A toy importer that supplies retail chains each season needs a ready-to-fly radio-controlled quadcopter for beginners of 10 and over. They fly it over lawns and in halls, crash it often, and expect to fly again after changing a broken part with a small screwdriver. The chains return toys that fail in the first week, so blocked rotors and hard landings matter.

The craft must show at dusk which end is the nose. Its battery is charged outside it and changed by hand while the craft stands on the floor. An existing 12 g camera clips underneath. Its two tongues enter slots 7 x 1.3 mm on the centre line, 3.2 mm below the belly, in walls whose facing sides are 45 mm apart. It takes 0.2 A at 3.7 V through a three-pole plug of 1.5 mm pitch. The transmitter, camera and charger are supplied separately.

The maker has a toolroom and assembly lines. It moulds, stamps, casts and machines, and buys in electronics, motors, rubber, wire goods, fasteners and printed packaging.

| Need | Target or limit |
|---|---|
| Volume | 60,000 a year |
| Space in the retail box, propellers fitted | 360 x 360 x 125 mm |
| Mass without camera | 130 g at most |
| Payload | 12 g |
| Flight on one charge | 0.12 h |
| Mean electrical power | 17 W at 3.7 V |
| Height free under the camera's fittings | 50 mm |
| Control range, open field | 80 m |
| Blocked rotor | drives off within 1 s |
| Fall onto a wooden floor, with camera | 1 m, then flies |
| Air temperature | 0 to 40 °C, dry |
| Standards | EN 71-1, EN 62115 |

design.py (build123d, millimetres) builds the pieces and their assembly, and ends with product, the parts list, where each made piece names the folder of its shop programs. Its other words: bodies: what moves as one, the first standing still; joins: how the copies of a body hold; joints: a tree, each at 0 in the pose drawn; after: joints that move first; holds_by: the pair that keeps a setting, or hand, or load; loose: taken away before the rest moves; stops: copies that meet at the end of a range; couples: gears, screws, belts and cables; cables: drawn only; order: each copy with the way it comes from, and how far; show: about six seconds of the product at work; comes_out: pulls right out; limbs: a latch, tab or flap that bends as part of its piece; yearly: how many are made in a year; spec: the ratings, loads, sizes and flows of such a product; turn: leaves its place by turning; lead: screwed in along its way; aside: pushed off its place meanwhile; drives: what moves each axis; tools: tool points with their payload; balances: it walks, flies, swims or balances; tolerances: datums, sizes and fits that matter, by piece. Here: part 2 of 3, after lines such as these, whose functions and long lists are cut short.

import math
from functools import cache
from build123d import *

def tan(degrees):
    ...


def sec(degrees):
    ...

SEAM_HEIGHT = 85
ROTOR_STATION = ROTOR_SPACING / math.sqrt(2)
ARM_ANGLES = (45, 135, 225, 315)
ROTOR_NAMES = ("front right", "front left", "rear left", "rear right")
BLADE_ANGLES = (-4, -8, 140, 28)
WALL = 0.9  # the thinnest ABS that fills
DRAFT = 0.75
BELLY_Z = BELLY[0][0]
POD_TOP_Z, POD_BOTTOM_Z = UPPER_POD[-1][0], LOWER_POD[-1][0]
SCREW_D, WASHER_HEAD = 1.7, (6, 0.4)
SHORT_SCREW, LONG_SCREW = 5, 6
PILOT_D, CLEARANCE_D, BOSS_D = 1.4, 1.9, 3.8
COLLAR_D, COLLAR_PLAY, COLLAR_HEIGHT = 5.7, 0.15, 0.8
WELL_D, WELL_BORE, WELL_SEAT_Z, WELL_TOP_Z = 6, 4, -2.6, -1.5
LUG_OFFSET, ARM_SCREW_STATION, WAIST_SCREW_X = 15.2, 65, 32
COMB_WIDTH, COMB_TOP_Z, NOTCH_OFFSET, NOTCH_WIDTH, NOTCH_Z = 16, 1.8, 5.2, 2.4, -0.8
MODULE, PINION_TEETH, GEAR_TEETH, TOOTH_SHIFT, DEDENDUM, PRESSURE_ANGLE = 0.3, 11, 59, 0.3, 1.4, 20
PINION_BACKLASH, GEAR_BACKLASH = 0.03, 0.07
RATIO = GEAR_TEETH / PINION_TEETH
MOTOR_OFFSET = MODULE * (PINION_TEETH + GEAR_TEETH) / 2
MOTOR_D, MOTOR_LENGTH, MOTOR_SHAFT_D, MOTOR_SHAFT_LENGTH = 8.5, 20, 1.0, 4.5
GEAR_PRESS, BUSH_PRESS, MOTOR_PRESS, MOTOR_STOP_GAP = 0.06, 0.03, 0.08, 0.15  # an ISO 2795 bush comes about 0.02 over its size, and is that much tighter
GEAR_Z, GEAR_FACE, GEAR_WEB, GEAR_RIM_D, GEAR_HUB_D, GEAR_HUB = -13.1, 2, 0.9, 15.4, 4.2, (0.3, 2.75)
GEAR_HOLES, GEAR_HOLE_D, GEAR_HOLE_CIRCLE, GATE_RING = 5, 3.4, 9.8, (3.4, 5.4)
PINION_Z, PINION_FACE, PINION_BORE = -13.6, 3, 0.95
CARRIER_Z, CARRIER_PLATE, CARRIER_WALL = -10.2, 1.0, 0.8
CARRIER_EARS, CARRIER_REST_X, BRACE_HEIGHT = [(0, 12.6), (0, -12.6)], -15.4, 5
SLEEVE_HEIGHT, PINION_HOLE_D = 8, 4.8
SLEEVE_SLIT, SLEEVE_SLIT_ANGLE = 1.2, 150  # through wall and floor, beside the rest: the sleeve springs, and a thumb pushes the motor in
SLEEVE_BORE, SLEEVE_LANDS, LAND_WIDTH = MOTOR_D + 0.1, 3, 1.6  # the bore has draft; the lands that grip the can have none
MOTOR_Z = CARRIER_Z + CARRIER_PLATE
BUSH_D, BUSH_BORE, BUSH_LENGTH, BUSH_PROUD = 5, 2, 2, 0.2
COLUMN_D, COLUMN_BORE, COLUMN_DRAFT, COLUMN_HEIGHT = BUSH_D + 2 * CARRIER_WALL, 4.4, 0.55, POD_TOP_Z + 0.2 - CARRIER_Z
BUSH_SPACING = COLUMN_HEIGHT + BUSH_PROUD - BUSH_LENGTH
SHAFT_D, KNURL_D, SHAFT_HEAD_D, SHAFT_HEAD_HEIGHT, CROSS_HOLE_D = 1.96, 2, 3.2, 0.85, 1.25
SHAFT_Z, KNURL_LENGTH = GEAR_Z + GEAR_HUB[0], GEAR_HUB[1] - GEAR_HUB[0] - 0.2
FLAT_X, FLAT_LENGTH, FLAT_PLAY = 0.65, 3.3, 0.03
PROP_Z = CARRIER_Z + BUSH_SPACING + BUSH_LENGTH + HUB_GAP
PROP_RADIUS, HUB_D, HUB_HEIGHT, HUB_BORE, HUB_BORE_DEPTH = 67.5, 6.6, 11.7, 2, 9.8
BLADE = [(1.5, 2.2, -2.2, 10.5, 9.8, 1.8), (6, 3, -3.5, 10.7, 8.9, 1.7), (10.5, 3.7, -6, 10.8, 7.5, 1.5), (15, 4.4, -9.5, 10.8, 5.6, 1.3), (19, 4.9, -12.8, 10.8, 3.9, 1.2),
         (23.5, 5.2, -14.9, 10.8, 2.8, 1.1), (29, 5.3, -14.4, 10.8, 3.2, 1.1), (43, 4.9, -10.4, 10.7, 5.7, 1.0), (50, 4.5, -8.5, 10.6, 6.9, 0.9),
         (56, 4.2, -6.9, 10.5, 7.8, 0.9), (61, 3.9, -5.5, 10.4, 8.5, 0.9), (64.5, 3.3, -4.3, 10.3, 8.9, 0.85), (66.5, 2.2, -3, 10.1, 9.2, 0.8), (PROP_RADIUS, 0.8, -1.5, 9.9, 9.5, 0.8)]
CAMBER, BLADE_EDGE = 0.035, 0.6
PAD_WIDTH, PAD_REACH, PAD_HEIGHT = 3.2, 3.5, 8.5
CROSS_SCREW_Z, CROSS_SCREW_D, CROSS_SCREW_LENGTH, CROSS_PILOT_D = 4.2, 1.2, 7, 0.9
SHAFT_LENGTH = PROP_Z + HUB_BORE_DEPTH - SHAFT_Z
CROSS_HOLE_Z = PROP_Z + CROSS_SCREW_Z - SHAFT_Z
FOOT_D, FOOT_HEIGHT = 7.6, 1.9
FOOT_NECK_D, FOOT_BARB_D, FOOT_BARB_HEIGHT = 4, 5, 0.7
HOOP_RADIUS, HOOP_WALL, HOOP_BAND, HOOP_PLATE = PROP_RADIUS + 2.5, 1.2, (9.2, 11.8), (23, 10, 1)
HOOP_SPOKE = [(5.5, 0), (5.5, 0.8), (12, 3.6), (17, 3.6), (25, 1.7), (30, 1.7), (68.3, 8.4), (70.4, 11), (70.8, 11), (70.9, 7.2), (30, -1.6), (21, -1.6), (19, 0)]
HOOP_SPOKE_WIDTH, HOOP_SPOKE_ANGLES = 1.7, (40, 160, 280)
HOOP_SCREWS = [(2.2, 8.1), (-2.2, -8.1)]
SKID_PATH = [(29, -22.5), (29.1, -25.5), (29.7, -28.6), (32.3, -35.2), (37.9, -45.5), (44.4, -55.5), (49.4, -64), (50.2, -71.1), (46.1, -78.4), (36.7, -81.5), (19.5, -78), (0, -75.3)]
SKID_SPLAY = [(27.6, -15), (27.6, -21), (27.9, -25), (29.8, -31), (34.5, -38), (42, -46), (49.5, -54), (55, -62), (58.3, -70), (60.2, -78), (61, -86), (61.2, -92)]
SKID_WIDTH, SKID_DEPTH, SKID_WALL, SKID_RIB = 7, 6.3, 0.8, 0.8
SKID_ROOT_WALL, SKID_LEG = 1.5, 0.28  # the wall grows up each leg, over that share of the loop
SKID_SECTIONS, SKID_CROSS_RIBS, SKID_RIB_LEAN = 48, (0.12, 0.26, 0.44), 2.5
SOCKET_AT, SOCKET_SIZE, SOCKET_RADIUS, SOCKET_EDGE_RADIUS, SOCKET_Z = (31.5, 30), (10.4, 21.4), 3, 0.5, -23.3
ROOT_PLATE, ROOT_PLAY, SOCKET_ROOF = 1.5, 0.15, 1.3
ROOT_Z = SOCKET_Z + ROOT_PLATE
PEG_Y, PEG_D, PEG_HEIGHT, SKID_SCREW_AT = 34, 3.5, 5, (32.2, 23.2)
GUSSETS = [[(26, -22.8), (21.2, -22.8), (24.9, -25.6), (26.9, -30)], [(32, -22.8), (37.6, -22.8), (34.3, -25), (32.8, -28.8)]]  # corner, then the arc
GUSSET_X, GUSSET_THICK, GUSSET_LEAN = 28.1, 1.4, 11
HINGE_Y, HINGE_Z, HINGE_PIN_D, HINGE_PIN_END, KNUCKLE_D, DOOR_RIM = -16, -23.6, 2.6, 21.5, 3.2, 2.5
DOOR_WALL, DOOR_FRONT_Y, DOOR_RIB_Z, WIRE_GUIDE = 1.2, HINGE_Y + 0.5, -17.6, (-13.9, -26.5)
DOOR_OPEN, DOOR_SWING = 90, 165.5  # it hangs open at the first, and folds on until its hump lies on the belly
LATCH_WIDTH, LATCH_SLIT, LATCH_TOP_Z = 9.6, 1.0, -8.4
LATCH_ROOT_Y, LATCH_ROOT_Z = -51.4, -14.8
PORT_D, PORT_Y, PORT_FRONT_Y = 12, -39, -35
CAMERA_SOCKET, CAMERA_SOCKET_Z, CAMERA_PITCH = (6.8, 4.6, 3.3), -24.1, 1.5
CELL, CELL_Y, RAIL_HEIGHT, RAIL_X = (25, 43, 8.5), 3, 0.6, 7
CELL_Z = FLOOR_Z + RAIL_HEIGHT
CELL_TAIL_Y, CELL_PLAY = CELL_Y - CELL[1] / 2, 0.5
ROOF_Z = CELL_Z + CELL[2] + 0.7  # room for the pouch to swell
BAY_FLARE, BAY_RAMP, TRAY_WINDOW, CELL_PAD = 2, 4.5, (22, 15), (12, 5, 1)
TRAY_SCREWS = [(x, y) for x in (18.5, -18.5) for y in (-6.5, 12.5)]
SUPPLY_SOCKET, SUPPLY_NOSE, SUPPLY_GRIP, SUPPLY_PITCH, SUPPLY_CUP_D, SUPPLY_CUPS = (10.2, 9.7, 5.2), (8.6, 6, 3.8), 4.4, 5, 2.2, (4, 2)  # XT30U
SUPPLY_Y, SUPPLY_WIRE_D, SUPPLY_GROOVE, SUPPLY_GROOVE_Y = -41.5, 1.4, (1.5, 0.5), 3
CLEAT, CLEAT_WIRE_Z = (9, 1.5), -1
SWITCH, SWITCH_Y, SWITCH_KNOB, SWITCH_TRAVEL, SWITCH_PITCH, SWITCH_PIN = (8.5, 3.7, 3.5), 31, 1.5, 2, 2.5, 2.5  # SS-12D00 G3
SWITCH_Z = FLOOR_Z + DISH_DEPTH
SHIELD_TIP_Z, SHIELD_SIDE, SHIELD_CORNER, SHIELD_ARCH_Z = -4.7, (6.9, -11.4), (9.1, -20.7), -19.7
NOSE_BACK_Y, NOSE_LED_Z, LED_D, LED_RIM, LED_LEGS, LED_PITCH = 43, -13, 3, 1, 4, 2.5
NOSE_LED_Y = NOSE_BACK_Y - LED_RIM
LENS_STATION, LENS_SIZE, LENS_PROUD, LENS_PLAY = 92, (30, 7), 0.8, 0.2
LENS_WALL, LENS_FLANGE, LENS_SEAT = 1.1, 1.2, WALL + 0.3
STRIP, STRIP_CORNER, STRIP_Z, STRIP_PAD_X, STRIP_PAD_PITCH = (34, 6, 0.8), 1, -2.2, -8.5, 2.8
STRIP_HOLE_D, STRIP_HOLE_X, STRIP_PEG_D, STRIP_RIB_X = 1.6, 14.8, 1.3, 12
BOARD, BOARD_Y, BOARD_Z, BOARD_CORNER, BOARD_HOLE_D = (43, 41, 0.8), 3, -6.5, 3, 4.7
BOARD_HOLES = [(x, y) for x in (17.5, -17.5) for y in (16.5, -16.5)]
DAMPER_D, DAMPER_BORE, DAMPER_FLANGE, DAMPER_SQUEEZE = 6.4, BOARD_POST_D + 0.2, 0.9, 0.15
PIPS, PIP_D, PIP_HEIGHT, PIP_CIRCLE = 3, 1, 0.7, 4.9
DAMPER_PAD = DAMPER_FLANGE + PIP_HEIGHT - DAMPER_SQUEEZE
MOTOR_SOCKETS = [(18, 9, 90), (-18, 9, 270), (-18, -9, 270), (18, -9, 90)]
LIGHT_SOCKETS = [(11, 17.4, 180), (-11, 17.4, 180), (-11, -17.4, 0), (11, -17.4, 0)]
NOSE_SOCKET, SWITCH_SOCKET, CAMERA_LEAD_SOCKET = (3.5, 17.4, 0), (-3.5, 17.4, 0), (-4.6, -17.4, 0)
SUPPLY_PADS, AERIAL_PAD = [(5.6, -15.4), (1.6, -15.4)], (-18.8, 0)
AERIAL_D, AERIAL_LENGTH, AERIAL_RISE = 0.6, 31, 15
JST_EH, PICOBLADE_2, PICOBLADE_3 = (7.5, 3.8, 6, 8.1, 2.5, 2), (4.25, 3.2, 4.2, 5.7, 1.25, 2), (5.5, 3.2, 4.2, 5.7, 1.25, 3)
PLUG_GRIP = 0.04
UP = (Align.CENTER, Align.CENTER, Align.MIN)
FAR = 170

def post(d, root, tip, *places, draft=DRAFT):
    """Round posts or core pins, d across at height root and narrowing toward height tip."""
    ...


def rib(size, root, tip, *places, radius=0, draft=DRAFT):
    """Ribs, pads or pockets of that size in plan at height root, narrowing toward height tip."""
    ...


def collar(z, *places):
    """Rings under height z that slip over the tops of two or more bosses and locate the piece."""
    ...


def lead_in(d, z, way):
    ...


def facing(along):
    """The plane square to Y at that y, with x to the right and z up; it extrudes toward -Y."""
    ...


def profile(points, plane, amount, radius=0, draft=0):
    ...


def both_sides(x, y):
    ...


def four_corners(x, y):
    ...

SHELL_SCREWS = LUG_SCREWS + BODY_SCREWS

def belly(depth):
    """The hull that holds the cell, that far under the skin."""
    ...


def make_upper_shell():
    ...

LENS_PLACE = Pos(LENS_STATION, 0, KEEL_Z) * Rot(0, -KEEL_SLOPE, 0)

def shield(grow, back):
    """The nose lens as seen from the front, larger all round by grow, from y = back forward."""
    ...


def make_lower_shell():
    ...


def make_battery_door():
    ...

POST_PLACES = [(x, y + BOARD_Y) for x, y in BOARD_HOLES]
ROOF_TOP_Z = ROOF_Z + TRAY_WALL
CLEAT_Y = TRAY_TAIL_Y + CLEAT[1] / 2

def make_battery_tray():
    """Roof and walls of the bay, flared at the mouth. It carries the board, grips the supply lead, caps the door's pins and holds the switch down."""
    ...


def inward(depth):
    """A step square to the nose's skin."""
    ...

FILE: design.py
def make_nose_lens():
    with BuildPart() as flange:
        add(shield(LENS_FLANGE, NOSE_BACK_Y))
        add(rib((FAR, FAR), SHIELD_ARCH_Z + 0.5, 0, draft=0), mode=Mode.INTERSECT)
        add(inward(0.04) * belly(WALL), mode=Mode.INTERSECT)
    with BuildPart() as lens:
        add(shield(-0.12, NOSE_BACK_Y))
        add(inward(-0.25) * belly(0), mode=Mode.INTERSECT)
        add(flange.part)
        add(inward(LENS_WALL + 0.35) * belly(WALL), mode=Mode.SUBTRACT)
        with BuildSketch(facing(NOSE_BACK_Y + 9)):  # the LED's holder
            with Locations((0, NOSE_LED_Z)):
                Circle(LED_D / 2 + LENS_WALL + 0.35)
        holder = extrude(amount=9, taper=DRAFT, mode=Mode.PRIVATE)
        add(holder & inward(0.5) * belly(WALL))
        with BuildSketch(facing(NOSE_BACK_Y)):
            with Locations((0, NOSE_LED_Z)):
                Circle(LED_D / 2 + 0.08)
        extrude(amount=-4.5, taper=DRAFT, mode=Mode.SUBTRACT)
    return lens.part


def make_arm_lens():
    length, width = (size - 2 * LENS_PLAY for size in LENS_SIZE)
    holes = [(LENS_PLACE.inverse() * Pos(LENS_STATION + x, 0, STRIP_Z + STRIP[2] / 2)).position for x in (STRIP_HOLE_X, -STRIP_HOLE_X)]
    with BuildPart() as lens:
        with BuildSketch(Plane.XY.offset(LENS_SEAT)):
            SlotOverall(length, width)
        extrude(amount=-LENS_SEAT - LENS_PROUD, taper=1)
        fillet(lens.faces().sort_by(Axis.Z)[0].edges(), 1)
        with BuildSketch(Plane.XY.offset(LENS_SEAT)):  # flange, and posts with pegs for the light strip
            SlotOverall(*(size + 2 * LENS_FLANGE for size in LENS_SIZE))
        extrude(amount=LENS_WALL)
        add(rib((STRIP_PEG_D + 0.3, 3.4), LENS_SEAT + LENS_WALL, 9, *[(hole.X, 0) for hole in holes]))
        split(bisect_by=Plane(LENS_PLACE.inverse() * Pos(LENS_STATION, 0, STRIP_Z)), keep=Keep.BOTTOM)
        for hole in holes:
            add([post(STRIP_PEG_D, hole.Z - 0.8, hole.Z + 0.6, (hole.X, 0), draft=0), post(STRIP_PEG_D, hole.Z + 0.6, hole.Z + 1, (hole.X, 0), draft=30)])
        with BuildSketch(Plane.XY.offset(LENS_SEAT + LENS_WALL)):
            SlotOverall(length - 2 * LENS_WALL, width - 2 * LENS_WALL)
        extrude(amount=-LENS_SEAT - LENS_PROUD, taper=1, mode=Mode.SUBTRACT)
    return lens.part


# ---------------------------------------------------------------- skid and foot

@cache
def splay():
    edge = Edge.make_spline([(x, 0, z) for x, z in SKID_SPLAY])
    return [edge @ (k / 200) for k in range(201)]


def splay_at(z):
    """x of the skid's open face at that height, and how much the slope there widens the bar along X."""
    a, b = next(pair for pair in zip(splay(), splay()[1:]) if pair[1].Z <= z)
    slope = (b.X - a.X) / (b.Z - a.Z)
    return a.X + slope * (z - a.Z), math.hypot(1, slope)


@cache
def skid_path():
    return Edge.make_spline([(0, y, z) for y, z in SKID_PATH + [(-y, z) for y, z in SKID_PATH[-2::-1]]])


def skid_section(share, curves, lean=0):
    """A section of the bar at that share of the loop. curves: lists of (across the bar, out from the open face), joined by lines."""
    middle, way = skid_path() @ share, skid_path() % share
    across, (x, widen) = Vector(0, -way.Z, way.Y), splay_at(middle.Z)
    shear = (splay_at(middle.Z + across.Z)[0] - splay_at(middle.Z - across.Z)[0]) / 2
    curves = [[middle + across * u + way * h * tan(lean) + Vector(x + shear * u + h * widen, 0, 0) for u, h in curve] for curve in curves]
    edges = []
    for curve, following in zip(curves, curves[1:] + curves[:1]):
        edges += [Edge.make_spline(curve, parameters=list(range(len(curve)))), Edge.make_line(curve[-1], following[0])]
    return Face(Wire(edges))


def quarter_arch(width, height):
    return [(u * width / 2, h * height) for u, h in ((1, 0), (0.985, 0.25), (0.94, 0.5), (0.78, 0.76), (0.45, 0.93))]


def arch(width, height):
    return [*quarter_arch(width, height), (0, height), *mirrored(quarter_arch(width, height))]


def mirrored(curve):
    return [(-u, h) for u, h in curve[::-1]]


def skid_channel(share):
    """The open, ribbed section at that share of the loop."""
    wall = SKID_WALL + (SKID_ROOT_WALL - SKID_WALL) * math.cos(math.pi / 2 * min(share / SKID_LEG, 1)) ** 2
    rib_side = [(SKID_RIB / 2 + 0.09, SKID_DEPTH - wall), (SKID_RIB / 2, 0.8)]
    groove = [*quarter_arch(SKID_WIDTH - 2 * wall, SKID_DEPTH - wall), rib_side[0]]
    return skid_section(share, [arch(SKID_WIDTH, SKID_DEPTH), mirrored(groove)[::-1], [mirrored(rib_side)[0], rib_side[1]], groove[::-1]])


def make_skid():
    with BuildPart() as gussets:
        with BuildSketch(Plane.YZ.offset(GUSSET_X)):
            for corner, *curve in GUSSETS:
                with BuildLine():
                    ThreePointArc(*curve)
                    Polyline(curve[-1], corner, curve[0])
                make_face()
        extrude(amount=GUSSET_THICK, dir=(1, 0, 0))
    with BuildPart() as roots:
        add(rib([size - 2 * (WALL + ROOT_PLAY) for size in SOCKET_SIZE], SOCKET_Z - 1, ROOT_Z, SOCKET_AT, (SOCKET_AT[0], -SOCKET_AT[1]), radius=SOCKET_RADIUS - WALL - ROOT_PLAY, draft=0))
        split(bisect_by=Plane((SKID_SCREW_AT[0], 0, SOCKET_Z), z_dir=(-tan(DRAFT), 0, 1)))
        with Locations(Pos(SOCKET_AT[0], PEG_Y, ROOT_Z), Pos(SOCKET_AT[0], -PEG_Y, ROOT_Z)):
            Cone(PEG_D / 2, PEG_D / 2 - 0.06, PEG_HEIGHT - 0.5, align=UP)
            with Locations((0, 0, PEG_HEIGHT - 0.5)):
                Cone(PEG_D / 2 - 0.06, PEG_D / 2 - 0.4, 0.5, align=UP)
    with BuildPart() as skid:
        loft([skid_channel(k / SKID_SECTIONS) for k in range(SKID_SECTIONS // 2 + 1)])
        cross_rib, step = [[(u, h + 0.4) for u, h in arch(SKID_WIDTH - SKID_WALL, SKID_DEPTH - 0.8)]], SKID_RIB / 2 / skid_path().length
        for share in SKID_CROSS_RIBS:
            loft([skid_section(share + side * step, cross_rib, side * SKID_RIB_LEAN) for side in (-1, 1)])
        add(gussets.part.rotate(Axis((GUSSET_X, 0, GUSSETS[0][0][1]), (0, 1, 0)), -GUSSET_LEAN))
        mirror(about=Plane.XZ)
        add(roots.part)
        add(skid_screw_holes(ROOT_Z), mode=Mode.SUBTRACT)
    return skid.part


def skid_screw_holes(top):
    x, y = SKID_SCREW_AT
    return post(CLEARANCE_D, SOCKET_Z - 0.05, top, (x, y), (x, -y), draft=0)


def make_foot():
    with BuildPart() as foot:
        with BuildSketch(Plane.XZ) as section:
            Polygon((0, -FOOT_HEIGHT), (FOOT_D / 2, -FOOT_HEIGHT), (FOOT_D / 2, 0), (FOOT_NECK_D / 2, 0), (FOOT_NECK_D / 2, WALL), (FOOT_BARB_D / 2, WALL),
                    (FOOT_BARB_D / 2, WALL + 0.25), (FOOT_NECK_D / 2 - 0.3, WALL + FOOT_BARB_HEIGHT), (0, WALL + FOOT_BARB_HEIGHT), align=None)
            fillet(section.vertices().group_by(Axis.Y)[0].sort_by(Axis.X)[-1], 1.3)
        revolve(axis=Axis.Z)
    return foot.part


# ---------------------------------------------------------------- drive

def spur_outline(teeth, shift, backlash):
    """Involute teeth, one of them on +X."""
    pitch = MODULE * teeth / 2
    base, tip, root = pitch / sec(PRESSURE_ANGLE), pitch + MODULE * (1 + shift), pitch - MODULE * (DEDENDUM - shift)
    involute = lambda radius: (roll := math.sqrt(max(radius / base, 1) ** 2 - 1)) - math.atan(roll)
    half = (MODULE * (math.pi / 2 + 2 * shift * tan(PRESSURE_ANGLE)) - backlash) / (2 * pitch) + involute(pitch)
    point = lambda radius, k, side: Vector(radius, 0).rotate(Axis.Z, 360 * k / teeth + side * math.degrees(half - involute(radius)))
    start = max(base, root)
    with BuildSketch() as outline:
        with BuildLine():
            for k in range(teeth):
                for side in (-1, 1):
                    ThreePointArc(*(point(radius, k, side) for radius in (start, (start + tip) / 2, tip)))
                    if root < base:
                        Line(point(root, k, side), point(base, k, side))
                Line(point(tip, k, -1), point(tip, k, 1))
                Line(point(root, k, 1), point(root, k + 1, -1))
        make_face()
    return outline.sketch


def make_main_gear():
    """The top of its hub carries the rotor's lift against the lower bush; a ring underneath, round the shaft's head, takes the gate."""
    with BuildPart() as gear:
        extrude(spur_outline(GEAR_TEETH, -TOOTH_SHIFT, GEAR_BACKLASH), GEAR_FACE, dir=(0, 0, 1))
        add([post(GEAR_RIM_D, 0, (GEAR_FACE - GEAR_WEB) / 2, draft=10), post(GEAR_RIM_D, GEAR_FACE, (GEAR_FACE + GEAR_WEB) / 2, draft=10)], mode=Mode.SUBTRACT)
        add([post(GEAR_HUB_D, *GEAR_HUB, draft=0), post(GATE_RING[1], GEAR_FACE / 2, 0)])
        add(post(GATE_RING[0], 0, GEAR_HUB[0], draft=0), mode=Mode.SUBTRACT)
        with PolarLocations(GEAR_HOLE_CIRCLE / 2, GEAR_HOLES):
            Hole(GEAR_HOLE_D / 2)
        Hole((KNURL_D - GEAR_PRESS) / 2)
        add(lead_in(KNURL_D - GEAR_PRESS - 0.1, GEAR_HUB[0], 1), mode=Mode.SUBTRACT)
    return gear.part


def make_pinion():
    with BuildPart() as pinion:
        extrude(spur_outline(PINION_TEETH, TOOTH_SHIFT, PINION_BACKLASH), PINION_FACE, dir=(0, 0, 1))
        Hole(PINION_BORE / 2)
        add(lead_in(PINION_BORE - 0.1, PINION_FACE, -1), mode=Mode.SUBTRACT)
    return pinion.part


def make_motor_carrier():
    """A plate with a slit sleeve for the motor and a column for the two bushes. Two screws and a rest hold the plate, and the upper shell the column's top."""
    motor, ear, sleeve_top = (-MOTOR_OFFSET, 0), CARRIER_EARS[0][1], CARRIER_PLATE + SLEEVE_HEIGHT
    sleeve_d = SLEEVE_BORE + 2 * CARRIER_WALL + 4 * SLEEVE_HEIGHT * tan(COLUMN_DRAFT)
    column_d = COLUMN_D + 2 * (COLUMN_HEIGHT - CARRIER_PLATE) * tan(COLUMN_DRAFT)
    with BuildPart() as braces:
        add(profile([(-ear + 2.8, CARRIER_PLATE), (ear - 2.8, CARRIER_PLATE), (2.5, BRACE_HEIGHT), (-2.5, BRACE_HEIGHT)], Plane.YZ.offset(-1), 2))
        add(rib((CARRIER_WALL + 0.1, 2 * ear), CARRIER_PLATE, BRACE_HEIGHT), mode=Mode.INTERSECT)
    with BuildPart() as seat:
        add(post(SLEEVE_BORE, CARRIER_PLATE, sleeve_top, draft=-COLUMN_DRAFT))
        with PolarLocations(SLEEVE_BORE / 2, SLEEVE_LANDS, 180):
            Box(2 * CARRIER_WALL, LAND_WIDTH, sleeve_top, align=UP, mode=Mode.SUBTRACT)
        add(post(MOTOR_D - MOTOR_PRESS, CARRIER_PLATE, sleeve_top, draft=0))
        add(rib((MOTOR_D, SLEEVE_SLIT), 0, CARRIER_PLATE, (MOTOR_D / 2, 0), draft=0))
        add(rib((MOTOR_D, SLEEVE_SLIT), CARRIER_PLATE, sleeve_top, (MOTOR_D / 2, 0), draft=-DRAFT))
    with BuildPart() as carrier:
        with BuildSketch():
            SlotCenterToCenter(2 * ear, COLLAR_D, rotation=90)
            with Locations(motor):
                Circle(sleeve_d / 2 + 0.1)
            Circle(column_d / 2 + 0.1)
            with Locations((-MOTOR_OFFSET / 2, 0)):
                Rectangle(MOTOR_OFFSET, column_d - 1)
        extrude(amount=CARRIER_PLATE)
        add([post(sleeve_d, CARRIER_PLATE, sleeve_top, motor, draft=COLUMN_DRAFT), post(column_d, CARRIER_PLATE, COLUMN_HEIGHT, draft=COLUMN_DRAFT)])
        add(rib((MOTOR_OFFSET - 4, CARRIER_WALL + 0.2), CARRIER_PLATE, SLEEVE_HEIGHT, (-MOTOR_OFFSET / 2, 0)))
        add(braces.part)
        add(collar(0, *CARRIER_EARS))
        add(Pos(*motor) * Rot(0, 0, SLEEVE_SLIT_ANGLE) * seat.part, mode=Mode.SUBTRACT)
        for z, way, seat in ((0, 1, BUSH_LENGTH), (COLUMN_HEIGHT, -1, BUSH_LENGTH - BUSH_PROUD)):
            add([post(BUSH_D - BUSH_PRESS, z, z + way * seat, draft=0), lead_in(BUSH_D - BUSH_PRESS - 0.1, z, way)], mode=Mode.SUBTRACT)
            add(post(COLUMN_BORE + 0.1, z, COLUMN_HEIGHT / 2, draft=COLUMN_DRAFT), mode=Mode.SUBTRACT)
        add([Pos(*motor) * lead_in(MOTOR_D - MOTOR_PRESS, sleeve_top, -1), post(PINION_HOLE_D, CARRIER_PLATE, 0, motor, draft=0),
             post(CLEARANCE_D, CARRIER_PLATE, 0, *CARRIER_EARS, draft=0)], mode=Mode.SUBTRACT)
    return carrier.part


def make_rotor_shaft():
    """Knurled above its head for the gear. The flat drives the propeller and turns its screw's hole into line, and the tip sets its height."""
    with BuildPart() as shaft:
        with BuildSketch(Plane.XZ):
            Polygon(*shaft_outline(SHAFT_D), align=None)
        revolve(axis=Axis.Z)
        with Locations(Pos(0, 0, CROSS_HOLE_Z) * Rot(90, 0, 0)):
            Cylinder(CROSS_HOLE_D / 2, 2 * SHAFT_D, mode=Mode.SUBTRACT)
        with Locations((FLAT_X, 0, SHAFT_LENGTH)):
            Box(SHAFT_D, SHAFT_D, FLAT_LENGTH, align=(Align.MIN, Align.CENTER, Align.MAX), mode=Mode.SUBTRACT)
    return shaft.part


def shaft_outline(d):
    head = SHAFT_HEAD_D / 2
    return [(0, -SHAFT_HEAD_HEIGHT), (head - 0.25, -SHAFT_HEAD_HEIGHT), (head, 0.25 - SHAFT_HEAD_HEIGHT), (head, 0), (KNURL_D / 2, 0), (KNURL_D / 2, KNURL_LENGTH),
            (d / 2, KNURL_LENGTH + 0.05), (d / 2, SHAFT_LENGTH - 0.3), (SHAFT_D / 2 - 0.2, SHAFT_LENGTH), (0, SHAFT_LENGTH)]


def camber_line(row, hand, lift=0):
    """Points from the leading to the trailing edge: the middle of the blade, or with lift 1 and -1 its back and its face."""
    radius, lead_y, trail_y, lead_z, trail_z, thick = row
    slope = math.hypot(1, (lead_z - trail_z) / (lead_y - trail_y))
    points = []
    for share, full in ((0, 0), (0.1, 0.6), (0.3, 1), (0.55, 0.9), (0.8, 0.5), (1, 0)):
        z = lead_z + share * (trail_z - lead_z) + 4 * CAMBER * (lead_y - trail_y) * share * (1 - share)
        points.append(Vector(radius, hand * (lead_y + share * (trail_y - lead_y)), z + lift * slope * (BLADE_EDGE + full * (thick - BLADE_EDGE)) / 2))
    return points


def camber_edge(points):
    return Edge.make_spline(points, parameters=[0, 0.1, 0.3, 0.55, 0.8, 1])


def cross_holes(reach):
    """The screw forms its thread in both walls of the hub, after a short clearance hole on -Y that starts it."""
    with BuildPart() as holes:
        for d, start, way in ((CROSS_PILOT_D, 0, 1), (CROSS_PILOT_D, 0, -1), (CROSS_SCREW_D + 0.1, PAD_REACH - 0.5, 1)):
            with BuildSketch(Plane.XZ.offset(start)):
                with Locations((0, CROSS_SCREW_Z)):
                    Circle(d / 2)
            extrude(amount=way * (reach - start))
    return holes.part


def hub_bore():
    """Round, and at its end a D with a lead-in for the shaft's flat."""
    x, z = FLAT_X + FLAT_PLAY, HUB_BORE_DEPTH - FLAT_LENGTH + 0.2
    with BuildPart() as bore:
        add([post(HUB_BORE, 0, HUB_BORE_DEPTH, draft=0), lead_in(HUB_BORE, 0, 1)])
        add(profile([(HUB_BORE / 2 + 0.05, z), (HUB_BORE / 2 + 0.05, HUB_HEIGHT), (x, HUB_HEIGHT), (x, z + 0.6)], facing(HUB_BORE), 2 * HUB_BORE), mode=Mode.SUBTRACT)
    return bore.part


def propeller(hand):
    """hand: 1 lifts when it turns anticlockwise as seen from above, -1 clockwise."""
    sections = []
    for row in BLADE:
        back, face = camber_line(row, hand, 1), camber_line(row, hand, -1)
        sections.append(Face(Wire([camber_edge(back), Edge.make_line(back[-1], face[-1]), camber_edge(face), Edge.make_line(face[0], back[0])])))
    with BuildPart() as prop:
        blade = loft(sections)
        add(Rot(0, 0, 180) * blade)
        add([post(HUB_D, PAD_HEIGHT, 0), post(HUB_D, PAD_HEIGHT, HUB_HEIGHT)])
        add(rib((PAD_WIDTH + 0.2, 2 * PAD_REACH + 2 * (PAD_HEIGHT - CROSS_SCREW_Z) * tan(DRAFT)), PAD_HEIGHT, 0))
        add([hub_bore(), cross_holes(HUB_D)], mode=Mode.SUBTRACT)
    return prop.part


def make_propeller_ccw():
    return propeller(1)


def make_propeller_cw():
    return propeller(-1)


def make_hoop():
    """A ring outside the blades' tips. Its spokes pass under the blades, and the cross screw's driver passes under the ring."""
    (bottom, top), (plate_d, hole_d, thick) = HOOP_BAND, HOOP_PLATE
    with BuildPart() as spoke:
        add(profile(HOOP_SPOKE, facing(HOOP_SPOKE_WIDTH), 2 * HOOP_SPOKE_WIDTH))
        add(rib((2 * HOOP_RADIUS + 4, HOOP_SPOKE_WIDTH), -2, top + 1), mode=Mode.INTERSECT)
    with BuildPart() as hoop:
        add(post(2 * (HOOP_RADIUS + HOOP_WALL), bottom, top))
        add(post(2 * HOOP_RADIUS + 0.07, top, bottom), mode=Mode.SUBTRACT)
        add(post(plate_d, 0, thick))
        add([Rot(0, 0, angle) * spoke.part for angle in HOOP_SPOKE_ANGLES])
        add([post(hole_d, thick, 0), post(CLEARANCE_D, 0, thick, *HOOP_SCREWS, draft=0)], mode=Mode.SUBTRACT)
    return hoop.part


# ---------------------------------------------------------------- boards

def make_flight_board():
    with BuildPart() as board:
        with BuildSketch():
            RectangleRounded(*BOARD[:2], BOARD_CORNER)
            with Locations(*BOARD_HOLES):
                Circle(BOARD_HOLE_D / 2, mode=Mode.SUBTRACT)
        extrude(amount=BOARD[2])
    return board.part


def make_light_strip():
    with BuildPart() as strip:
        with BuildSketch():
            RectangleRounded(*STRIP[:2], STRIP_CORNER)
            with Locations(*both_sides(STRIP_HOLE_X, 0)):
                Circle(STRIP_HOLE_D / 2, mode=Mode.SUBTRACT)
        extrude(amount=STRIP[2])
    return strip.part


def make_damper():
    """A 30 Shore A grommet in each of the board's holes, clear of the post. It stands on pips, drawn at their free height, between pedestal and screw head."""
    neck, flange, bore = BOARD[2] / 2, BOARD[2] / 2 + DAMPER_FLANGE, DAMPER_BORE / 2
    with BuildPart() as damper:
        with BuildSketch(Plane.XZ):
            Polygon((bore, 0), (BOARD_HOLE_D / 2, 0), (BOARD_HOLE_D / 2, neck), (DAMPER_D / 2, neck), (DAMPER_D / 2, flange - 0.2), (DAMPER_D / 2 - 0.2, flange), (bore, flange), align=None)
        revolve(axis=Axis.Z)
        with BuildSketch(Plane.XY.offset(flange)):
            with PolarLocations(PIP_CIRCLE / 2, PIPS):
                Circle(PIP_D / 2)
        extrude(amount=PIP_HEIGHT, taper=5)
        mirror(about=Plane.XY)
    return damper.part


# ---------------------------------------------------------------- bought parts

def tapping_screw(d, length):
    head, height = 1.9 * d, 0.83 * d
    with BuildPart() as screw:
        with BuildSketch(Plane.XZ):
            Polygon((0, -length), (0.1 * d, -length), (d / 2, 0.8 * d - length), (d / 2, 0), (head / 2, 0), (head / 2, 0.58 * height), (0.34 * head, height), (0, height), align=None)
        revolve(axis=Axis.Z)
        with BuildSketch(Plane.XY.offset(height)):
            Rectangle(d, 0.22 * d)
            Rectangle(0.22 * d, d)
        extrude(amount=-0.5 * height, mode=Mode.SUBTRACT)
    return screw.part


def make_board_screw():
    """Its washer head seats on the post, whose length sets the damper's squeeze."""
    with BuildPart() as screw:
        add(tapping_screw(SCREW_D, SHORT_SCREW))
        add(post(WASHER_HEAD[0], 0, WASHER_HEAD[1], draft=0))
    return screw.part


def make_bush():
    with BuildPart() as bush:
        Cylinder(BUSH_D / 2, BUSH_LENGTH, align=UP)
        Hole(BUSH_BORE / 2)
    return bush.part


def make_motor():
    with BuildPart() as can:
        Cylinder(MOTOR_D / 2, MOTOR_LENGTH, align=UP)
        chamfer(can.edges().filter_by(GeomType.CIRCLE), 0.3)
        add(post(MOTOR_SHAFT_D + 0.04, 0, MOTOR_LENGTH - 3, draft=0), mode=Mode.SUBTRACT)
    return can.part


def make_motor_shaft():
    with BuildPart() as shaft:
        add(post(MOTOR_SHAFT_D, -MOTOR_SHAFT_LENGTH, MOTOR_LENGTH - 3.05, draft=0))
        chamfer(shaft.edges().sort_by(Axis.Z)[0], 0.1)
    return shaft.part

def make_cell():
    with BuildPart() as cell:
        Box(*CELL, align=UP)
        fillet(cell.edges(), 1.5)
    return cell.part


def make_cell_pad():
    """Drawn at its free height; the cell squeezes it by 30 % and so stays where it is pushed."""
    with BuildPart() as pad:
        Box(*CELL_PAD, align=(Align.CENTER, Align.CENTER, Align.MAX))
    return pad.part


def solder_cups(start, length):
    with BuildPart() as cups:
        with BuildSketch(facing(start)):
            with Locations(*both_sides(SUPPLY_PITCH / 2, 0)):
                Circle(SUPPLY_CUP_D / 2)
        extrude(amount=-length)
    return cups.part


def supply_nose(start, grip=0):
    """Bevelled on the -X side, where the plus lead is, so that it goes in one way round only."""
    (width, length, height), key = SUPPLY_NOSE, 1.2
    x, z = width / 2, (height + grip) / 2
    return profile([(x, -z), (x, z), (key - x, z), (-x, z - key), (-x, key - z), (key - x, -z)], facing(start), -length)


def make_supply_socket():
    width, length, height = SUPPLY_SOCKET
    with BuildPart() as socket:
        Box(*SUPPLY_SOCKET)
        add(solder_cups(length / 2, SUPPLY_CUPS[0]))
        add(supply_nose(-length / 2), mode=Mode.SUBTRACT)
        with Locations((0, SUPPLY_GROOVE_Y, height / 2), (0, SUPPLY_GROOVE_Y, -height / 2)):  # finger grooves
            Box(width, SUPPLY_GROOVE[0], 2 * SUPPLY_GROOVE[1], mode=Mode.SUBTRACT)
    return socket.part


def make_supply_plug():
    with BuildPart() as plug:
        Box(SUPPLY_SOCKET[0], SUPPLY_GRIP, SUPPLY_SOCKET[2], align=(Align.CENTER, Align.MAX, Align.CENTER))
        add([supply_nose(0, PLUG_GRIP), solder_cups(-SUPPLY_GRIP, -SUPPLY_CUPS[1])])
    return plug.part


def header_mouth(family, grip=0):
    """The mouth of a board socket, with the key on one long side."""
    length, width, height, *_ = family
    with BuildPart() as mouth:
        add(rib((length - 1 + grip, width - 1), 1.2, height, draft=0))
        add(rib((1, 1), 1.2, height, (0, (width - 1) / 2), draft=0))
    return mouth.part


def make_header(family):
    with BuildPart() as header:
        Box(*family[:3], align=UP)
        add(header_mouth(family), mode=Mode.SUBTRACT)
    return header.part


def make_plug(family):
    with BuildPart() as plug:
        add(header_mouth(family, PLUG_GRIP))
        add(rib(family[:2], family[2], family[3], draft=0))
    return plug.part


def make_camera_socket():
    width, length, height = CAMERA_SOCKET
    with BuildPart() as socket:
        Box(*CAMERA_SOCKET, align=UP)
        with BuildSketch(facing(-length / 2)):
            with Locations((0, 0.6 * height)), GridLocations(CAMERA_PITCH, 0, 3, 1):
                Rectangle(1, 1.3)
        extrude(amount=1 - length, mode=Mode.SUBTRACT)
    return socket.part


def make_switch():
    with BuildPart() as switch:
        Box(*SWITCH, align=UP)
        Box(SWITCH_KNOB + SWITCH_TRAVEL + 2, SWITCH_KNOB + 1, 1.6, align=UP, mode=Mode.SUBTRACT)
        add(rib((0.4, 0.8), SWITCH[2], SWITCH[2] + SWITCH_PIN, (0, 0), *both_sides(SWITCH_PITCH, 0), draft=0))
    return switch.part


def make_switch_slider():
    with BuildPart() as slider:
        add(rib((SWITCH_KNOB + 2, SWITCH_KNOB + 0.9), 0.05, 1.55, draft=0))
        add(rib((SWITCH_KNOB, SWITCH_KNOB), 0.05, BELLY_Z - SWITCH_Z, draft=0))
    return slider.part


def make_aerial():
    """A quarter wave of stiff wire, bent over under the canopy."""
    with BuildPart() as aerial:
        with BuildLine(Plane.XZ):
            FilletPolyline((0, 0), (0, AERIAL_RISE), (AERIAL_LENGTH - AERIAL_RISE, AERIAL_RISE), radius=2)
        with BuildSketch():
            Circle(AERIAL_D / 2)
        sweep()
    return aerial.part


def make_nose_led():
    with BuildPart() as led:
        Cylinder(LED_D / 2, 5.16, align=UP)
        fillet(led.edges().sort_by(Axis.Z)[-1], 1.45)
        Cylinder(1.9, LED_RIM, align=UP)
        add(rib((0.5, 0.5), 0, -LED_LEGS, *both_sides(LED_PITCH / 2, 0), draft=0))
    return led.part


# ---------------------------------------------------------------- where everything sits

BODY = Pos(0, 0, SEAM_HEIGHT)
OVER = Rot(180, 0, 0)
HANDS = (1, -1, 1, -1)
ARMS = [BODY * Rot(0, 0, angle) for angle in ARM_ANGLES]
PODS = [arm * Pos(ROTOR_STATION, 0, 0) for arm in ARMS]
ROTORS = [pod_place * Rot(0, 0, blade - angle) for pod_place, blade, angle in zip(PODS, BLADE_ANGLES, ARM_ANGLES)]
MOTORS = [pod_place * Pos(-MOTOR_OFFSET, 0, MOTOR_Z) for pod_place in PODS]
ON_BOARD = BODY * Pos(0, BOARD_Y, BOARD_Z + BOARD[2])
SUPPLY_Z = DOOR_RIB_Z + SUPPLY_SOCKET[2] / 2
# The mated plug and socket hang on their loose leads and lie across the door's ribs, the plug toward +X.
SUPPLY_SOCKET_PLACE = BODY * Pos(-SUPPLY_GRIP / 2, SUPPLY_Y, SUPPLY_Z) * Rot(0, 0, 90)
SUPPLY_PLUG_PLACE = SUPPLY_SOCKET_PLACE * Pos(0, -SUPPLY_SOCKET[1] / 2, 0)
CAMERA_SOCKET_Y = PORT_FRONT_Y + CAMERA_SOCKET[1] / 2
SMALL_SOCKETS = [*LIGHT_SOCKETS, NOSE_SOCKET, SWITCH_SOCKET]


def on_board(x, y, turn):
    return ON_BOARD * Pos(x, y, 0) * Rot(0, 0, turn)


def at(place, x=0, y=0, z=0):
    return (place * Pos(x, y, z)).position


def listed(vector):
    return [round(value, 3) for value in vector]


def wire(d, colour, corners, bodies=()):
    """A wire along straight runs between corners, each rounded to a little over three diameters. bodies: what the first corners move with; the others stay on the frame."""
    ways, bodies = [(b - a).normalized() for a, b in zip(corners, corners[1:])], [*bodies, *["frame"] * (len(corners) - len(bodies))]
    through = [[bodies[0], listed(corners[0]), listed(ways[0])]]
    for body, corner, before, after in zip(bodies[1:], corners[1:], ways, ways[1:]):
        reach = 3.1 * d * tan(before.get_angle(after) / 2)
        if reach < 0.5:
            through.append([body, listed(corner), listed((before + after).normalized())])
        else:
            through += [[body, listed(corner - before * reach), listed(before)], [body, listed(corner + after * reach), listed(after)]]
    return {"d": d, "finish": f"{colour} plastic", "through": [*through, [bodies[-1], listed(corners[-1]), listed(ways[-1])]]}


def from_plug(socket, family, pole, rise):
    """Where a wire leaves its plug."""
    *_, height, pitch, poles = family
    x = (pole - (poles - 1) / 2) * pitch
    return [at(on_board(*socket), x, 0, height), at(on_board(*socket), x, 0, height + rise)]


def arm_wires(arm, hand, motor_socket, light_socket):
    """Plus is pole 0 of each plug. On the light strip, plus is the pad at -Y of the arm."""
    wires, across = [], lambda point: (arm.inverse() * Pos(point)).position.Y
    side = math.copysign(1, across(at(on_board(*motor_socket))))
    riser, motor, motor_top = ROTOR_STATION - MOTOR_OFFSET - 5.5, ROTOR_STATION - MOTOR_OFFSET, MOTOR_Z + MOTOR_LENGTH
    starts = [from_plug(motor_socket, JST_EH, pole, 4) for pole in (0, 1)]
    first_lane = math.copysign(0.5, across(starts[0][0]) - across(starts[1][0]))
    for start, lane, colour in zip(starts, (first_lane, -first_lane), ("red", "blue") if hand < 0 else ("white", "black")):
        notch, beside = side * NOTCH_OFFSET + lane, side * 2 + lane
        wires.append(wire(0.9, colour, [*start, at(arm, ARM_SCREW_STATION - 8, notch, 0.4), at(arm, ARM_SCREW_STATION + 8, notch, 0.4), at(arm, riser - 8, beside, 4.5),
                                        at(arm, riser, beside, 4.5), at(arm, riser, beside, motor_top + 2.9), at(arm, motor, 3 * lane, motor_top + 2.9), at(arm, motor, 3 * lane, motor_top)]))
    for pole, (lane, colour) in enumerate(((-0.5, "red"), (0.5, "yellow"))):
        notch, pad, high = -side * NOTCH_OFFSET + lane, (LENS_STATION + STRIP_PAD_X, lane * STRIP_PAD_PITCH), 1.6 + side * lane
        wires.append(wire(0.6, colour, [*from_plug(light_socket, PICOBLADE_2, pole, 3), at(arm, ARM_SCREW_STATION - 8, notch, 0.4), at(arm, ARM_SCREW_STATION + 5, notch, 0.4),
                                        at(arm, pad[0] - 1.5, notch, high), at(arm, *pad, high), at(arm, *pad, STRIP_Z + STRIP[2])]))
    return wires


def supply_wires():
    """Each half of the cell's connector has a loop of slack that lets it come out through the door."""
    wires, cell_lead_z = [], CELL_Z + CELL[2] - 3.5
    for side, colour, pad in zip((-1, 1), ("red", "black"), SUPPLY_PADS):
        y, lane = SUPPLY_Y + side * SUPPLY_PITCH / 2, side * 0.75
        plug, socket = at(SUPPLY_PLUG_PLACE, 0, -SUPPLY_GRIP - SUPPLY_CUPS[1]).X, at(SUPPLY_SOCKET_PLACE, 0, SUPPLY_SOCKET[1] / 2 + SUPPLY_CUPS[0]).X
        x, top = plug + 5.2 + lane, 4 - lane
        wires.append(wire(SUPPLY_WIRE_D, colour, [at(BODY, plug, y, SUPPLY_Z), at(BODY, x, y, SUPPLY_Z), at(BODY, x, y, top), at(BODY, x, -28, top),
                                                  at(BODY, 2 * lane, -28, cell_lead_z), at(BODY, 2 * lane, CELL_TAIL_Y, cell_lead_z)], ["plug"] * 4 + ["cell"] * 2))
        x, top = socket - 4.6, 3 - 3 * lane
        wires.append(wire(SUPPLY_WIRE_D, colour, [at(BODY, socket, y, SUPPLY_Z), at(BODY, x, y, SUPPLY_Z), at(BODY, x, y - 2.5, top), at(BODY, pad[0] + 4, y - 2.5, top), at(BODY, pad[0], CLEAT_Y - 7, CLEAT_WIRE_Z),
                                                  at(BODY, pad[0], BOARD_Y + pad[1], CLEAT_WIRE_Z), at(ON_BOARD, *pad)], ["lead"] * 4))
    return wires


def body_wires():
    wires = []
    for pole, (side, colour) in enumerate(((1, "red"), (-1, "black"))):
        start, x = from_plug(NOSE_SOCKET, PICOBLADE_2, pole, 4.5), -side * LED_PITCH / 2
        wires.append(wire(0.6, colour, [*start, Vector(x, NOSE_LED_Y - LED_LEGS - 2.4, start[1].Z), at(BODY, x, NOSE_LED_Y - LED_LEGS - 2.4, NOSE_LED_Z), at(BODY, x, NOSE_LED_Y - LED_LEGS, NOSE_LED_Z)]))
        start, x = from_plug(SWITCH_SOCKET, PICOBLADE_2, pole, 3), pole * SWITCH_PITCH  # the middle pin and the +X pin: off as drawn
        wires.append(wire(0.6, colour, [*start, Vector(x, SWITCH_Y, start[1].Z), at(BODY, x, SWITCH_Y, SWITCH_Z + SWITCH[2] + SWITCH_PIN)]))
    for pole, colour in enumerate(("red", "black", "yellow")):
        # Along the door to its hinge, beside the cell's way, then up through a loop that pays out the 20 mm which the door's swing takes.
        end, x, y, lane = from_plug(CAMERA_LEAD_SOCKET, PICOBLADE_3, pole, 6)[::-1], (pole - 1) * CAMERA_PITCH, CAMERA_SOCKET_Y + 1, 0.7 * (pole - 1)
        side_x, low, hinge_y = WIRE_GUIDE[0] - 1.4, DOOR_RIB_Z + 1.2 + lane, HINGE_Y - 6.5 - lane
        wires.append(wire(0.6, colour, [at(BODY, x, y, CAMERA_SOCKET_Z + CAMERA_SOCKET[2]), at(BODY, x, y, low), at(BODY, side_x, y, low), at(BODY, side_x, hinge_y, low),
                                        at(BODY, side_x, hinge_y, -9 - lane), at(BODY, side_x + lane, -36 - lane, -7 - lane), Vector(side_x + 3 + lane, -36 - lane, end[0].Z), *end], ["door"] * 4))
    return wires


if __name__ == "__main__":
    skid, foot, arm_lens, strip, damper = make_skid(), make_foot(), make_arm_lens(), make_light_strip(), make_damper()
    carrier, bush, motor, motor_shaft, pinion = make_motor_carrier(), make_bush(), make_motor(), make_motor_shaft(), make_pinion()
    gear, shaft, ccw, cw, hoop = make_main_gear(), make_rotor_shaft(), make_propeller_ccw(), make_propeller_cw(), make_hoop()
    short_screw, long_screw, board_screw = tapping_screw(SCREW_D, SHORT_SCREW), tapping_screw(SCREW_D, LONG_SCREW), make_board_screw()
    cross_screw = tapping_screw(CROSS_SCREW_D, CROSS_SCREW_LENGTH)
    motor_header, motor_plug, small_header, small_plug = make_header(JST_EH), make_plug(JST_EH), make_header(PICOBLADE_2), make_plug(PICOBLADE_2)
    assembly = Compound(children=[
        BODY * make_lower_shell(),  # Lower shell-1
        BODY * make_upper_shell(),  # Upper shell-1
        BODY * make_battery_door(),  # Battery door-1
        BODY * make_battery_tray(),  # Battery tray-1
        BODY * make_nose_lens(),  # Nose lens-1
        *[BODY * Rot(0, 0, turn) * skid for turn in (0, 180)],  # Skid
        *[place * Pos(0, 0, POD_BOTTOM_Z) * foot for place in PODS],  # Foot
        *[arm * LENS_PLACE * arm_lens for arm in ARMS[:2]],  # Front lens
        *[arm * LENS_PLACE * arm_lens for arm in ARMS[2:]],  # Rear lens
        *[arm * Pos(LENS_STATION, 0, STRIP_Z + STRIP[2]) * OVER * strip for arm in ARMS],  # Light strip
        *[place * Pos(0, 0, CARRIER_Z) * carrier for place in PODS],  # Motor carrier
        *[place * Pos(0, 0, CARRIER_Z + z) * bush for place in PODS for z in (0, BUSH_SPACING)],  # Bush
        *[place * motor for place in MOTORS[0::2]],  # Motor CCW
        *[place * motor for place in MOTORS[1::2]],  # Motor CW
        *[place * motor_shaft for place in MOTORS[0::2]],  # Motor shaft CCW
        *[place * motor_shaft for place in MOTORS[1::2]],  # Motor shaft CW
        *[place * Pos(0, 0, PINION_Z - MOTOR_Z) * pinion for place in MOTORS],  # Pinion
        *[place * Pos(0, 0, GEAR_Z) * gear for place in PODS],  # Main gear
        *[place * Pos(0, 0, SHAFT_Z) * shaft for place in ROTORS],  # Rotor shaft
        *[place * Pos(0, 0, PROP_Z) * ccw for place in ROTORS[0::2]],  # Propeller CCW
        *[place * Pos(0, 0, PROP_Z) * cw for place in ROTORS[1::2]],  # Propeller CW
        *[place * Pos(0, -PAD_REACH, PROP_Z + CROSS_SCREW_Z) * Rot(90, 0, 0) * cross_screw for place in ROTORS],  # Propeller screw
        *[place * Pos(0, 0, POD_TOP_Z) * hoop for place in PODS],  # Hoop
        BODY * Pos(0, BOARD_Y, BOARD_Z) * make_flight_board(),  # Flight board-1
        on_board(*AERIAL_PAD, 0) * make_aerial(),  # Aerial-1
        *[BODY * Pos(x, y, BOARD_Z + BOARD[2] / 2) * damper for x, y in POST_PLACES],  # Board damper
        *[on_board(*socket) * motor_header for socket in MOTOR_SOCKETS],  # Motor socket
        *[on_board(*socket) * motor_plug for socket in MOTOR_SOCKETS],  # Motor plug
        *[on_board(*socket) * small_header for socket in SMALL_SOCKETS],  # Small socket
        *[on_board(*socket) * small_plug for socket in SMALL_SOCKETS],  # Small plug
        on_board(*CAMERA_LEAD_SOCKET) * make_header(PICOBLADE_3),  # Camera lead socket-1
        on_board(*CAMERA_LEAD_SOCKET) * make_plug(PICOBLADE_3),  # Camera lead plug-1
        BODY * Pos(0, CAMERA_SOCKET_Y, CAMERA_SOCKET_Z) * make_camera_socket(),  # Camera socket-1
        BODY * Pos(0, CELL_Y, CELL_Z) * make_cell(),  # Cell-1
        BODY * Pos(0, CELL_Y, ROOF_Z) * make_cell_pad(),  # Cell pad-1
        SUPPLY_SOCKET_PLACE * make_supply_socket(),  # Supply socket-1
        SUPPLY_PLUG_PLACE * make_supply_plug(),  # Supply plug-1
        BODY * Pos(0, SWITCH_Y, SWITCH_Z) * make_switch(),  # Power switch-1
        BODY * Pos(-SWITCH_TRAVEL / 2, SWITCH_Y, SWITCH_Z) * make_switch_slider(),  # Switch slider-1
        BODY * Pos(0, NOSE_LED_Y, NOSE_LED_Z) * Rot(-90, 0, 0) * make_nose_led(),  # Nose LED-1
        *[BODY * Pos(x, y, WELL_SEAT_Z) * OVER * long_screw for x, y in SHELL_SCREWS],  # Shell screw
        *[BODY * Pos(x, y, SOCKET_Z) * OVER * long_screw for x, y in four_corners(*SKID_SCREW_AT)],  # Skid screw
        *[ON_BOARD * Pos(x, y, DAMPER_PAD) * board_screw for x, y in BOARD_HOLES],  # Board screw
        *[BODY * Pos(x, y, ROOF_TOP_Z) * short_screw for x, y in TRAY_SCREWS],  # Tray screw
        *[place * Pos(x, y, MOTOR_Z) * short_screw for place in PODS for x, y in CARRIER_EARS],  # Carrier screw
        *[place * Pos(x, y, POD_TOP_Z + HOOP_PLATE[2]) * short_screw for place in PODS for x, y in HOOP_SCREWS],  # Hoop screw
    ])


def copies(name, count):
    return [f"{name}-{k + 1}" for k in range(count)]


def made(folder, material, finish, **more):
    return {"folder": folder, "material": material, "finish": finish, **more}


def screw(d, length):
    return {"bought": f"TAPPING {d}x{length}", "finish": "nickel steel"}


def connector(name, grams, finish="white plastic"):
    return {"bought": name, "material": "PA6", "finish": finish, "grams": grams}


WHITE, IVORY = "#f1f0ea plastic", "#eeebdd plastic"
# A motor's hand is seen from its shaft. That points down, so each has the hand of its propeller.
MOTOR_UNITS = {hand: {"bought": f"coreless DC motor 8520 {hand}, {leads} leads, 3.7 V 2 A 7 W, 0.9 mN m at 39000 rpm, plain 1 mm shaft", "material": "mild steel S235", "finish": "nickel steel"}
               for hand, leads in (("CCW", "white and black"), ("CW", "red and blue"))}
SWITCH_UNIT = {"bought": "slide switch SS-12D00 G3, SPDT 30 V 0.3 A, with detent", "material": "PA6"}
PROPELLERS, MOTOR_CANS, MOTOR_SHAFTS = ([f"{name} {hand}-{k}" for k in (1, 2) for hand in ("CCW", "CW")] for name in ("Propeller", "Motor", "Motor shaft"))
LENSES = (*copies("Front lens", 2), *copies("Rear lens", 2))
HEADERS = (*copies("Motor socket", 4), *copies("Small socket", 6), "Camera lead socket-1")
PLUGS = (*copies("Motor plug", 4), *copies("Small plug", 6), "Camera lead plug-1")
DRIVES = list(zip(range(1, 5), ROTOR_NAMES, HANDS))
ABOVE, BELOW = [0, 0, 1], [0, 0, -1]
HINGE = {"at": listed(at(BODY, 0, HINGE_Y, HINGE_Z)), "axis": [1, 0, 0]}
LATCH_PRESS, LEAD_DRAW, PLUG_DRAW, CELL_DRAW = 6.5, 32, 10, 70
DOOR_OPENED, DOOR_PARTS = {"latch": LATCH_PRESS, "door": DOOR_OPEN}, ("Battery door-1", "latch", "Camera socket-1")


def drive_steps(n):
    return [{"group": f"rotor shaft {n}", "steps": [{"put": [f"Main gear-{n}"]}, {"put": [f"Rotor shaft-{n}"], "from": BELOW, "travel": 45}]},
            {"group": f"motor {n}", "steps": [{"put": [MOTOR_CANS[n - 1], MOTOR_SHAFTS[n - 1]]}, {"put": [f"Pinion-{n}"], "from": BELOW, "travel": 6}]},
            {"group": f"drive {n}", "steps": [{"put": [f"Motor carrier-{n}"]},
                                              {"put": [f"Bush-{2 * n - 1}"], "from": BELOW, "travel": 6}, {"put": [f"Bush-{2 * n}"], "from": ABOVE, "travel": 6},
                                              {"put": [f"@motor {n}"], "from": ABOVE, "travel": 25}, {"put": [f"@rotor shaft {n}"], "from": BELOW, "travel": 45}]},
            {"put": [f"@drive {n}"], "from": ABOVE, "travel": 25}]


def spin(degrees):
    return {f"{name} rotor": degrees for name in ROTOR_NAMES}


product = {
    "name": "Toy quadcopter",
    "yearly": 60000,
    "balances": True,
    "pieces": {
        "Lower shell": made("lower_shell", "ABS", WHITE),
        "Upper shell": made("upper_shell", "ABS", WHITE),
        "Battery door": made("battery_door", "ABS", WHITE),
        "Battery tray": made("battery_tray", "ABS", WHITE),
        "Nose lens": made("nose_lens", "PC", "#c0281e plastic"),
        "Front lens": made("arm_lens", "PC", "#c0281e plastic"),
        "Rear lens": made("arm_lens", "PC", "#4a6fd0 plastic"),
        "Skid": made("skid", "PP", IVORY),
        "Foot": made("foot", "rubber", "grey rubber"),
        "Light strip": made("light_strip", "FR4", "white plastic"),
        "Flight board": made("flight_board", "FR4", "red plastic"),
        "Board damper": made("board_damper", "silicone", "grey rubber"),
        "Motor carrier": made("motor_carrier", "PA6-GF30", WHITE),
        "Pinion": made("pinion", "PA6", IVORY),
        "Main gear": made("main_gear", "acetal (POM)", WHITE),
        "Rotor shaft": made("rotor_shaft", "cold-heading steel C10C", "steel"),
        "Propeller CCW": made("propeller_ccw", "PP", IVORY),
        "Propeller CW": made("propeller_cw", "PP", IVORY),
        "Hoop": made("hoop", "PP", IVORY),
        **{f"Motor {hand}": {**unit, "grams": 4.6} for hand, unit in MOTOR_UNITS.items()},
        **{f"Motor shaft {hand}": {**unit, "grams": 0.13} for hand, unit in MOTOR_UNITS.items()},
        "Bush": {"bought": f"sintered bronze bush ISO 2795 {BUSH_BORE} x {BUSH_D} x {BUSH_LENGTH}, sized and oil-impregnated", "material": "sintered bronze", "finish": "bronze"},
        "Cell": {"bought": "lithium-polymer pouch cell 852543, 3.7 V 650 mAh 25C, with protection circuit and thermistor", "finish": "aluminium", "grams": 17},
        "Cell pad": {"bought": "self-adhesive EVA foam pad {} x {} x {}".format(*CELL_PAD), "material": "foam", "finish": "black foam"},
        "Supply socket": connector("XT30U male, 2 poles, 15 A, keyed", 0.9, "red plastic"),
        "Supply plug": connector("XT30U female, 2 poles, 15 A, keyed", 0.8, "red plastic"),
        "Motor socket": connector("JST EH board socket, 2 poles, 3 A", 0.15),
        "Motor plug": connector("JST EH plug, 2 poles, 3 A", 0.12),
        "Small socket": connector("PicoBlade 1.25 board socket, 2 poles, 1 A", 0.05),
        "Small plug": connector("PicoBlade 1.25 plug, 2 poles, 1 A", 0.04),
        "Camera lead socket": connector("PicoBlade 1.25 board socket, 3 poles, 1 A", 0.06),
        "Camera lead plug": connector("PicoBlade 1.25 plug, 3 poles, 1 A", 0.05),
        "Camera socket": connector("side-entry socket, 1.5 pitch, 3 poles, 1 A", 0.1),
        "Power switch": {**SWITCH_UNIT, "finish": "nickel steel", "grams": 0.35},
        "Switch slider": {**SWITCH_UNIT, "finish": "black plastic", "grams": 0.03},
        "Aerial": {"bought": "tinned copper wire 0.6 x 31, 2.4 GHz aerial", "material": "copper", "finish": "nickel steel", "grams": 0.08},
        "Nose LED": {"bought": "LED 3", "finish": "clear"},
        "Propeller screw": screw(CROSS_SCREW_D, CROSS_SCREW_LENGTH),
        **{name: screw(SCREW_D, LONG_SCREW) for name in ("Shell screw", "Skid screw")},
        **{name: screw(SCREW_D, SHORT_SCREW) for name in ("Tray screw", "Carrier screw", "Hoop screw")},
        "Board screw": {"bought": f"washer-head tapping screw {SCREW_D} x {SHORT_SCREW}, washer {WASHER_HEAD[0]}", "material": "mild steel S235", "finish": "nickel steel",
                        "threads": [{"male": True, "d": SCREW_D, "pitch": -0.6, "from": [0, 0, 0], "to": [0, 0, -SHORT_SCREW]}]},
    },
    "bodies": {
        "frame": ["Lower shell-1"],
        **{f"{name} rotor": [f"Rotor shaft-{n}", f"Main gear-{n}", PROPELLERS[n - 1], f"Propeller screw-{n}"] for n, name, _ in DRIVES},
        **{f"{name} motor": [MOTOR_SHAFTS[n - 1], f"Pinion-{n}"] for n, name, _ in DRIVES},
        "door": ["Battery door-1", "Camera socket-1"],
        "slider": ["Switch slider-1"],
        "lead": ["Supply socket-1"],
        "plug": ["Supply plug-1"],
        "cell": ["Cell-1"],
    },
    "joins": [
        *[[*pair, "press"] for n, *_ in DRIVES for pair in ((MOTOR_CANS[n - 1], f"Motor carrier-{n}"), (f"Pinion-{n}", MOTOR_SHAFTS[n - 1]), (f"Main gear-{n}", f"Rotor shaft-{n}"))],
        *[[f"Bush-{2 * n - k}", f"Motor carrier-{n}", "press"] for n, *_ in DRIVES for k in (0, 1)],
        *[[name, "Lower shell-1", "snap"] for name in copies("Foot", 4)],
        *[[name, "Flight board-1", "solder"] for name in (*HEADERS, "Aerial-1")],
        *[[plug, header, "press"] for plug, header in zip(PLUGS, HEADERS)],
        *[[name, "Flight board-1", "snap"] for name in copies("Board damper", 4)],
        ["Cell pad-1", "Battery tray-1", "glue"],
        ["Nose lens-1", "Lower shell-1", "glue"],
        ["Nose LED-1", "Nose lens-1", "glue"],
        ["Camera socket-1", "Battery door-1", "glue"],
    ],
    "joints": [
        *[{"name": f"{name} rotor", "type": "hinge", "on": "frame", "moves": f"{name} rotor", "at": listed(at(PODS[n - 1])), "axis": [0, 0, hand]} for n, name, hand in DRIVES],
        *[{"name": f"{name} motor", "type": "hinge", "on": "frame", "moves": f"{name} motor", "at": listed(at(MOTORS[n - 1])), "axis": [0, 0, hand]} for n, name, hand in DRIVES],
        {"name": "door", "type": "hinge", "on": "frame", "moves": "door", **HINGE, "range": [0, DOOR_SWING], "after": {"latch": LATCH_PRESS}, "holds_by": ["latch", "Lower shell-1"]},
        # The mated pair only lies on the door's ribs. To change the cell, it is drawn out on its leads and parted with two hands; the plug then leaves with the cell.
        {"name": "lead", "type": "slide", "on": "frame", "moves": "lead", "at": listed(at(SUPPLY_SOCKET_PLACE)), "axis": listed(Vector(0, -1, -1).normalized()), "range": [0, LEAD_DRAW], "loose": True,
         "after": DOOR_OPENED},
        {"name": "plug", "type": "slide", "on": "lead", "moves": "plug", "at": listed(at(SUPPLY_PLUG_PLACE)), "axis": [1, 0, 0], "range": [0, PLUG_DRAW], "comes_out": True,
         "after": {**DOOR_OPENED, "lead": LEAD_DRAW}, "holds_by": ["Supply plug-1", "Supply socket-1"]},
        {"name": "cell", "type": "slide", "on": "frame", "moves": "cell", "at": listed(at(BODY, 0, CELL_Y, CELL_Z)), "axis": [0, -1, 0], "range": [0, CELL_DRAW], "comes_out": True,
         "after": {**DOOR_OPENED, "lead": LEAD_DRAW, "plug": PLUG_DRAW}, "holds_by": ["Cell pad-1", "Cell-1"]},
        {"name": "power", "type": "slide", "on": "frame", "moves": "slider", "at": listed(at(BODY, 0, SWITCH_Y, SWITCH_Z)), "axis": [1, 0, 0], "range": [0, SWITCH_TRAVEL], "holds_by": ["Switch slider-1", "Power switch-1"]},
    ],
    "limbs": [{"name": "latch", "of": "Battery door-1", "box": [[-(LATCH_WIDTH + LATCH_SLIT) / 2, -58, LATCH_ROOT_Z], [(LATCH_WIDTH + LATCH_SLIT) / 2, -49, -2]],
               "at": listed(at(BODY, 0, LATCH_ROOT_Y, LATCH_ROOT_Z)), "axis": [-1, 0, 0], "range": [0, LATCH_PRESS]}],
    "stops": [
        {"joint": "door", "at": 0, "between": ["Battery door-1", "Lower shell-1"]},
        {"joint": "door", "at": DOOR_SWING, "between": ["Battery door-1", "Lower shell-1"]},
        *[{"joint": "power", "at": end, "between": ["Switch slider-1", "Power switch-1"]} for end in (0, SWITCH_TRAVEL)],
    ],
    "couples": [{"follows": f"{name} motor", "drive": f"{name} rotor", "ratio": -RATIO, "between": [f"Pinion-{n}", f"Main gear-{n}"]} for n, name, _ in DRIVES],
    # Motor 0.69 mN m/A, 0.2 A idle, 0.55 ohm with leads and shunt, through 59:11 at 88 %; peak is at the limit of 2.5 A. Cell, protection and supply lead have 0.08 ohm.
    # As drawn it weighs 160 g and hovers at 5300 rpm, 4.1 mN m and 1.45 A a motor (172 g and 4.4 mN m with the camera). Full throttle lifts 229 g on a full cell and 189 g at 3.7 V.
    "drives": [{"joint": f"{name} rotor", "by": [MOTOR_CANS[n - 1], MOTOR_SHAFTS[n - 1]], "rated": 0.0042, "peak": 0.0075, "speed": 38000, "brake": False} for n, name, _ in DRIVES],
    "tools": [{"on": "Lower shell-1", "at": listed(at(BODY, 0, 0, BELLY_Z)), "payload_kg": 0.012}],
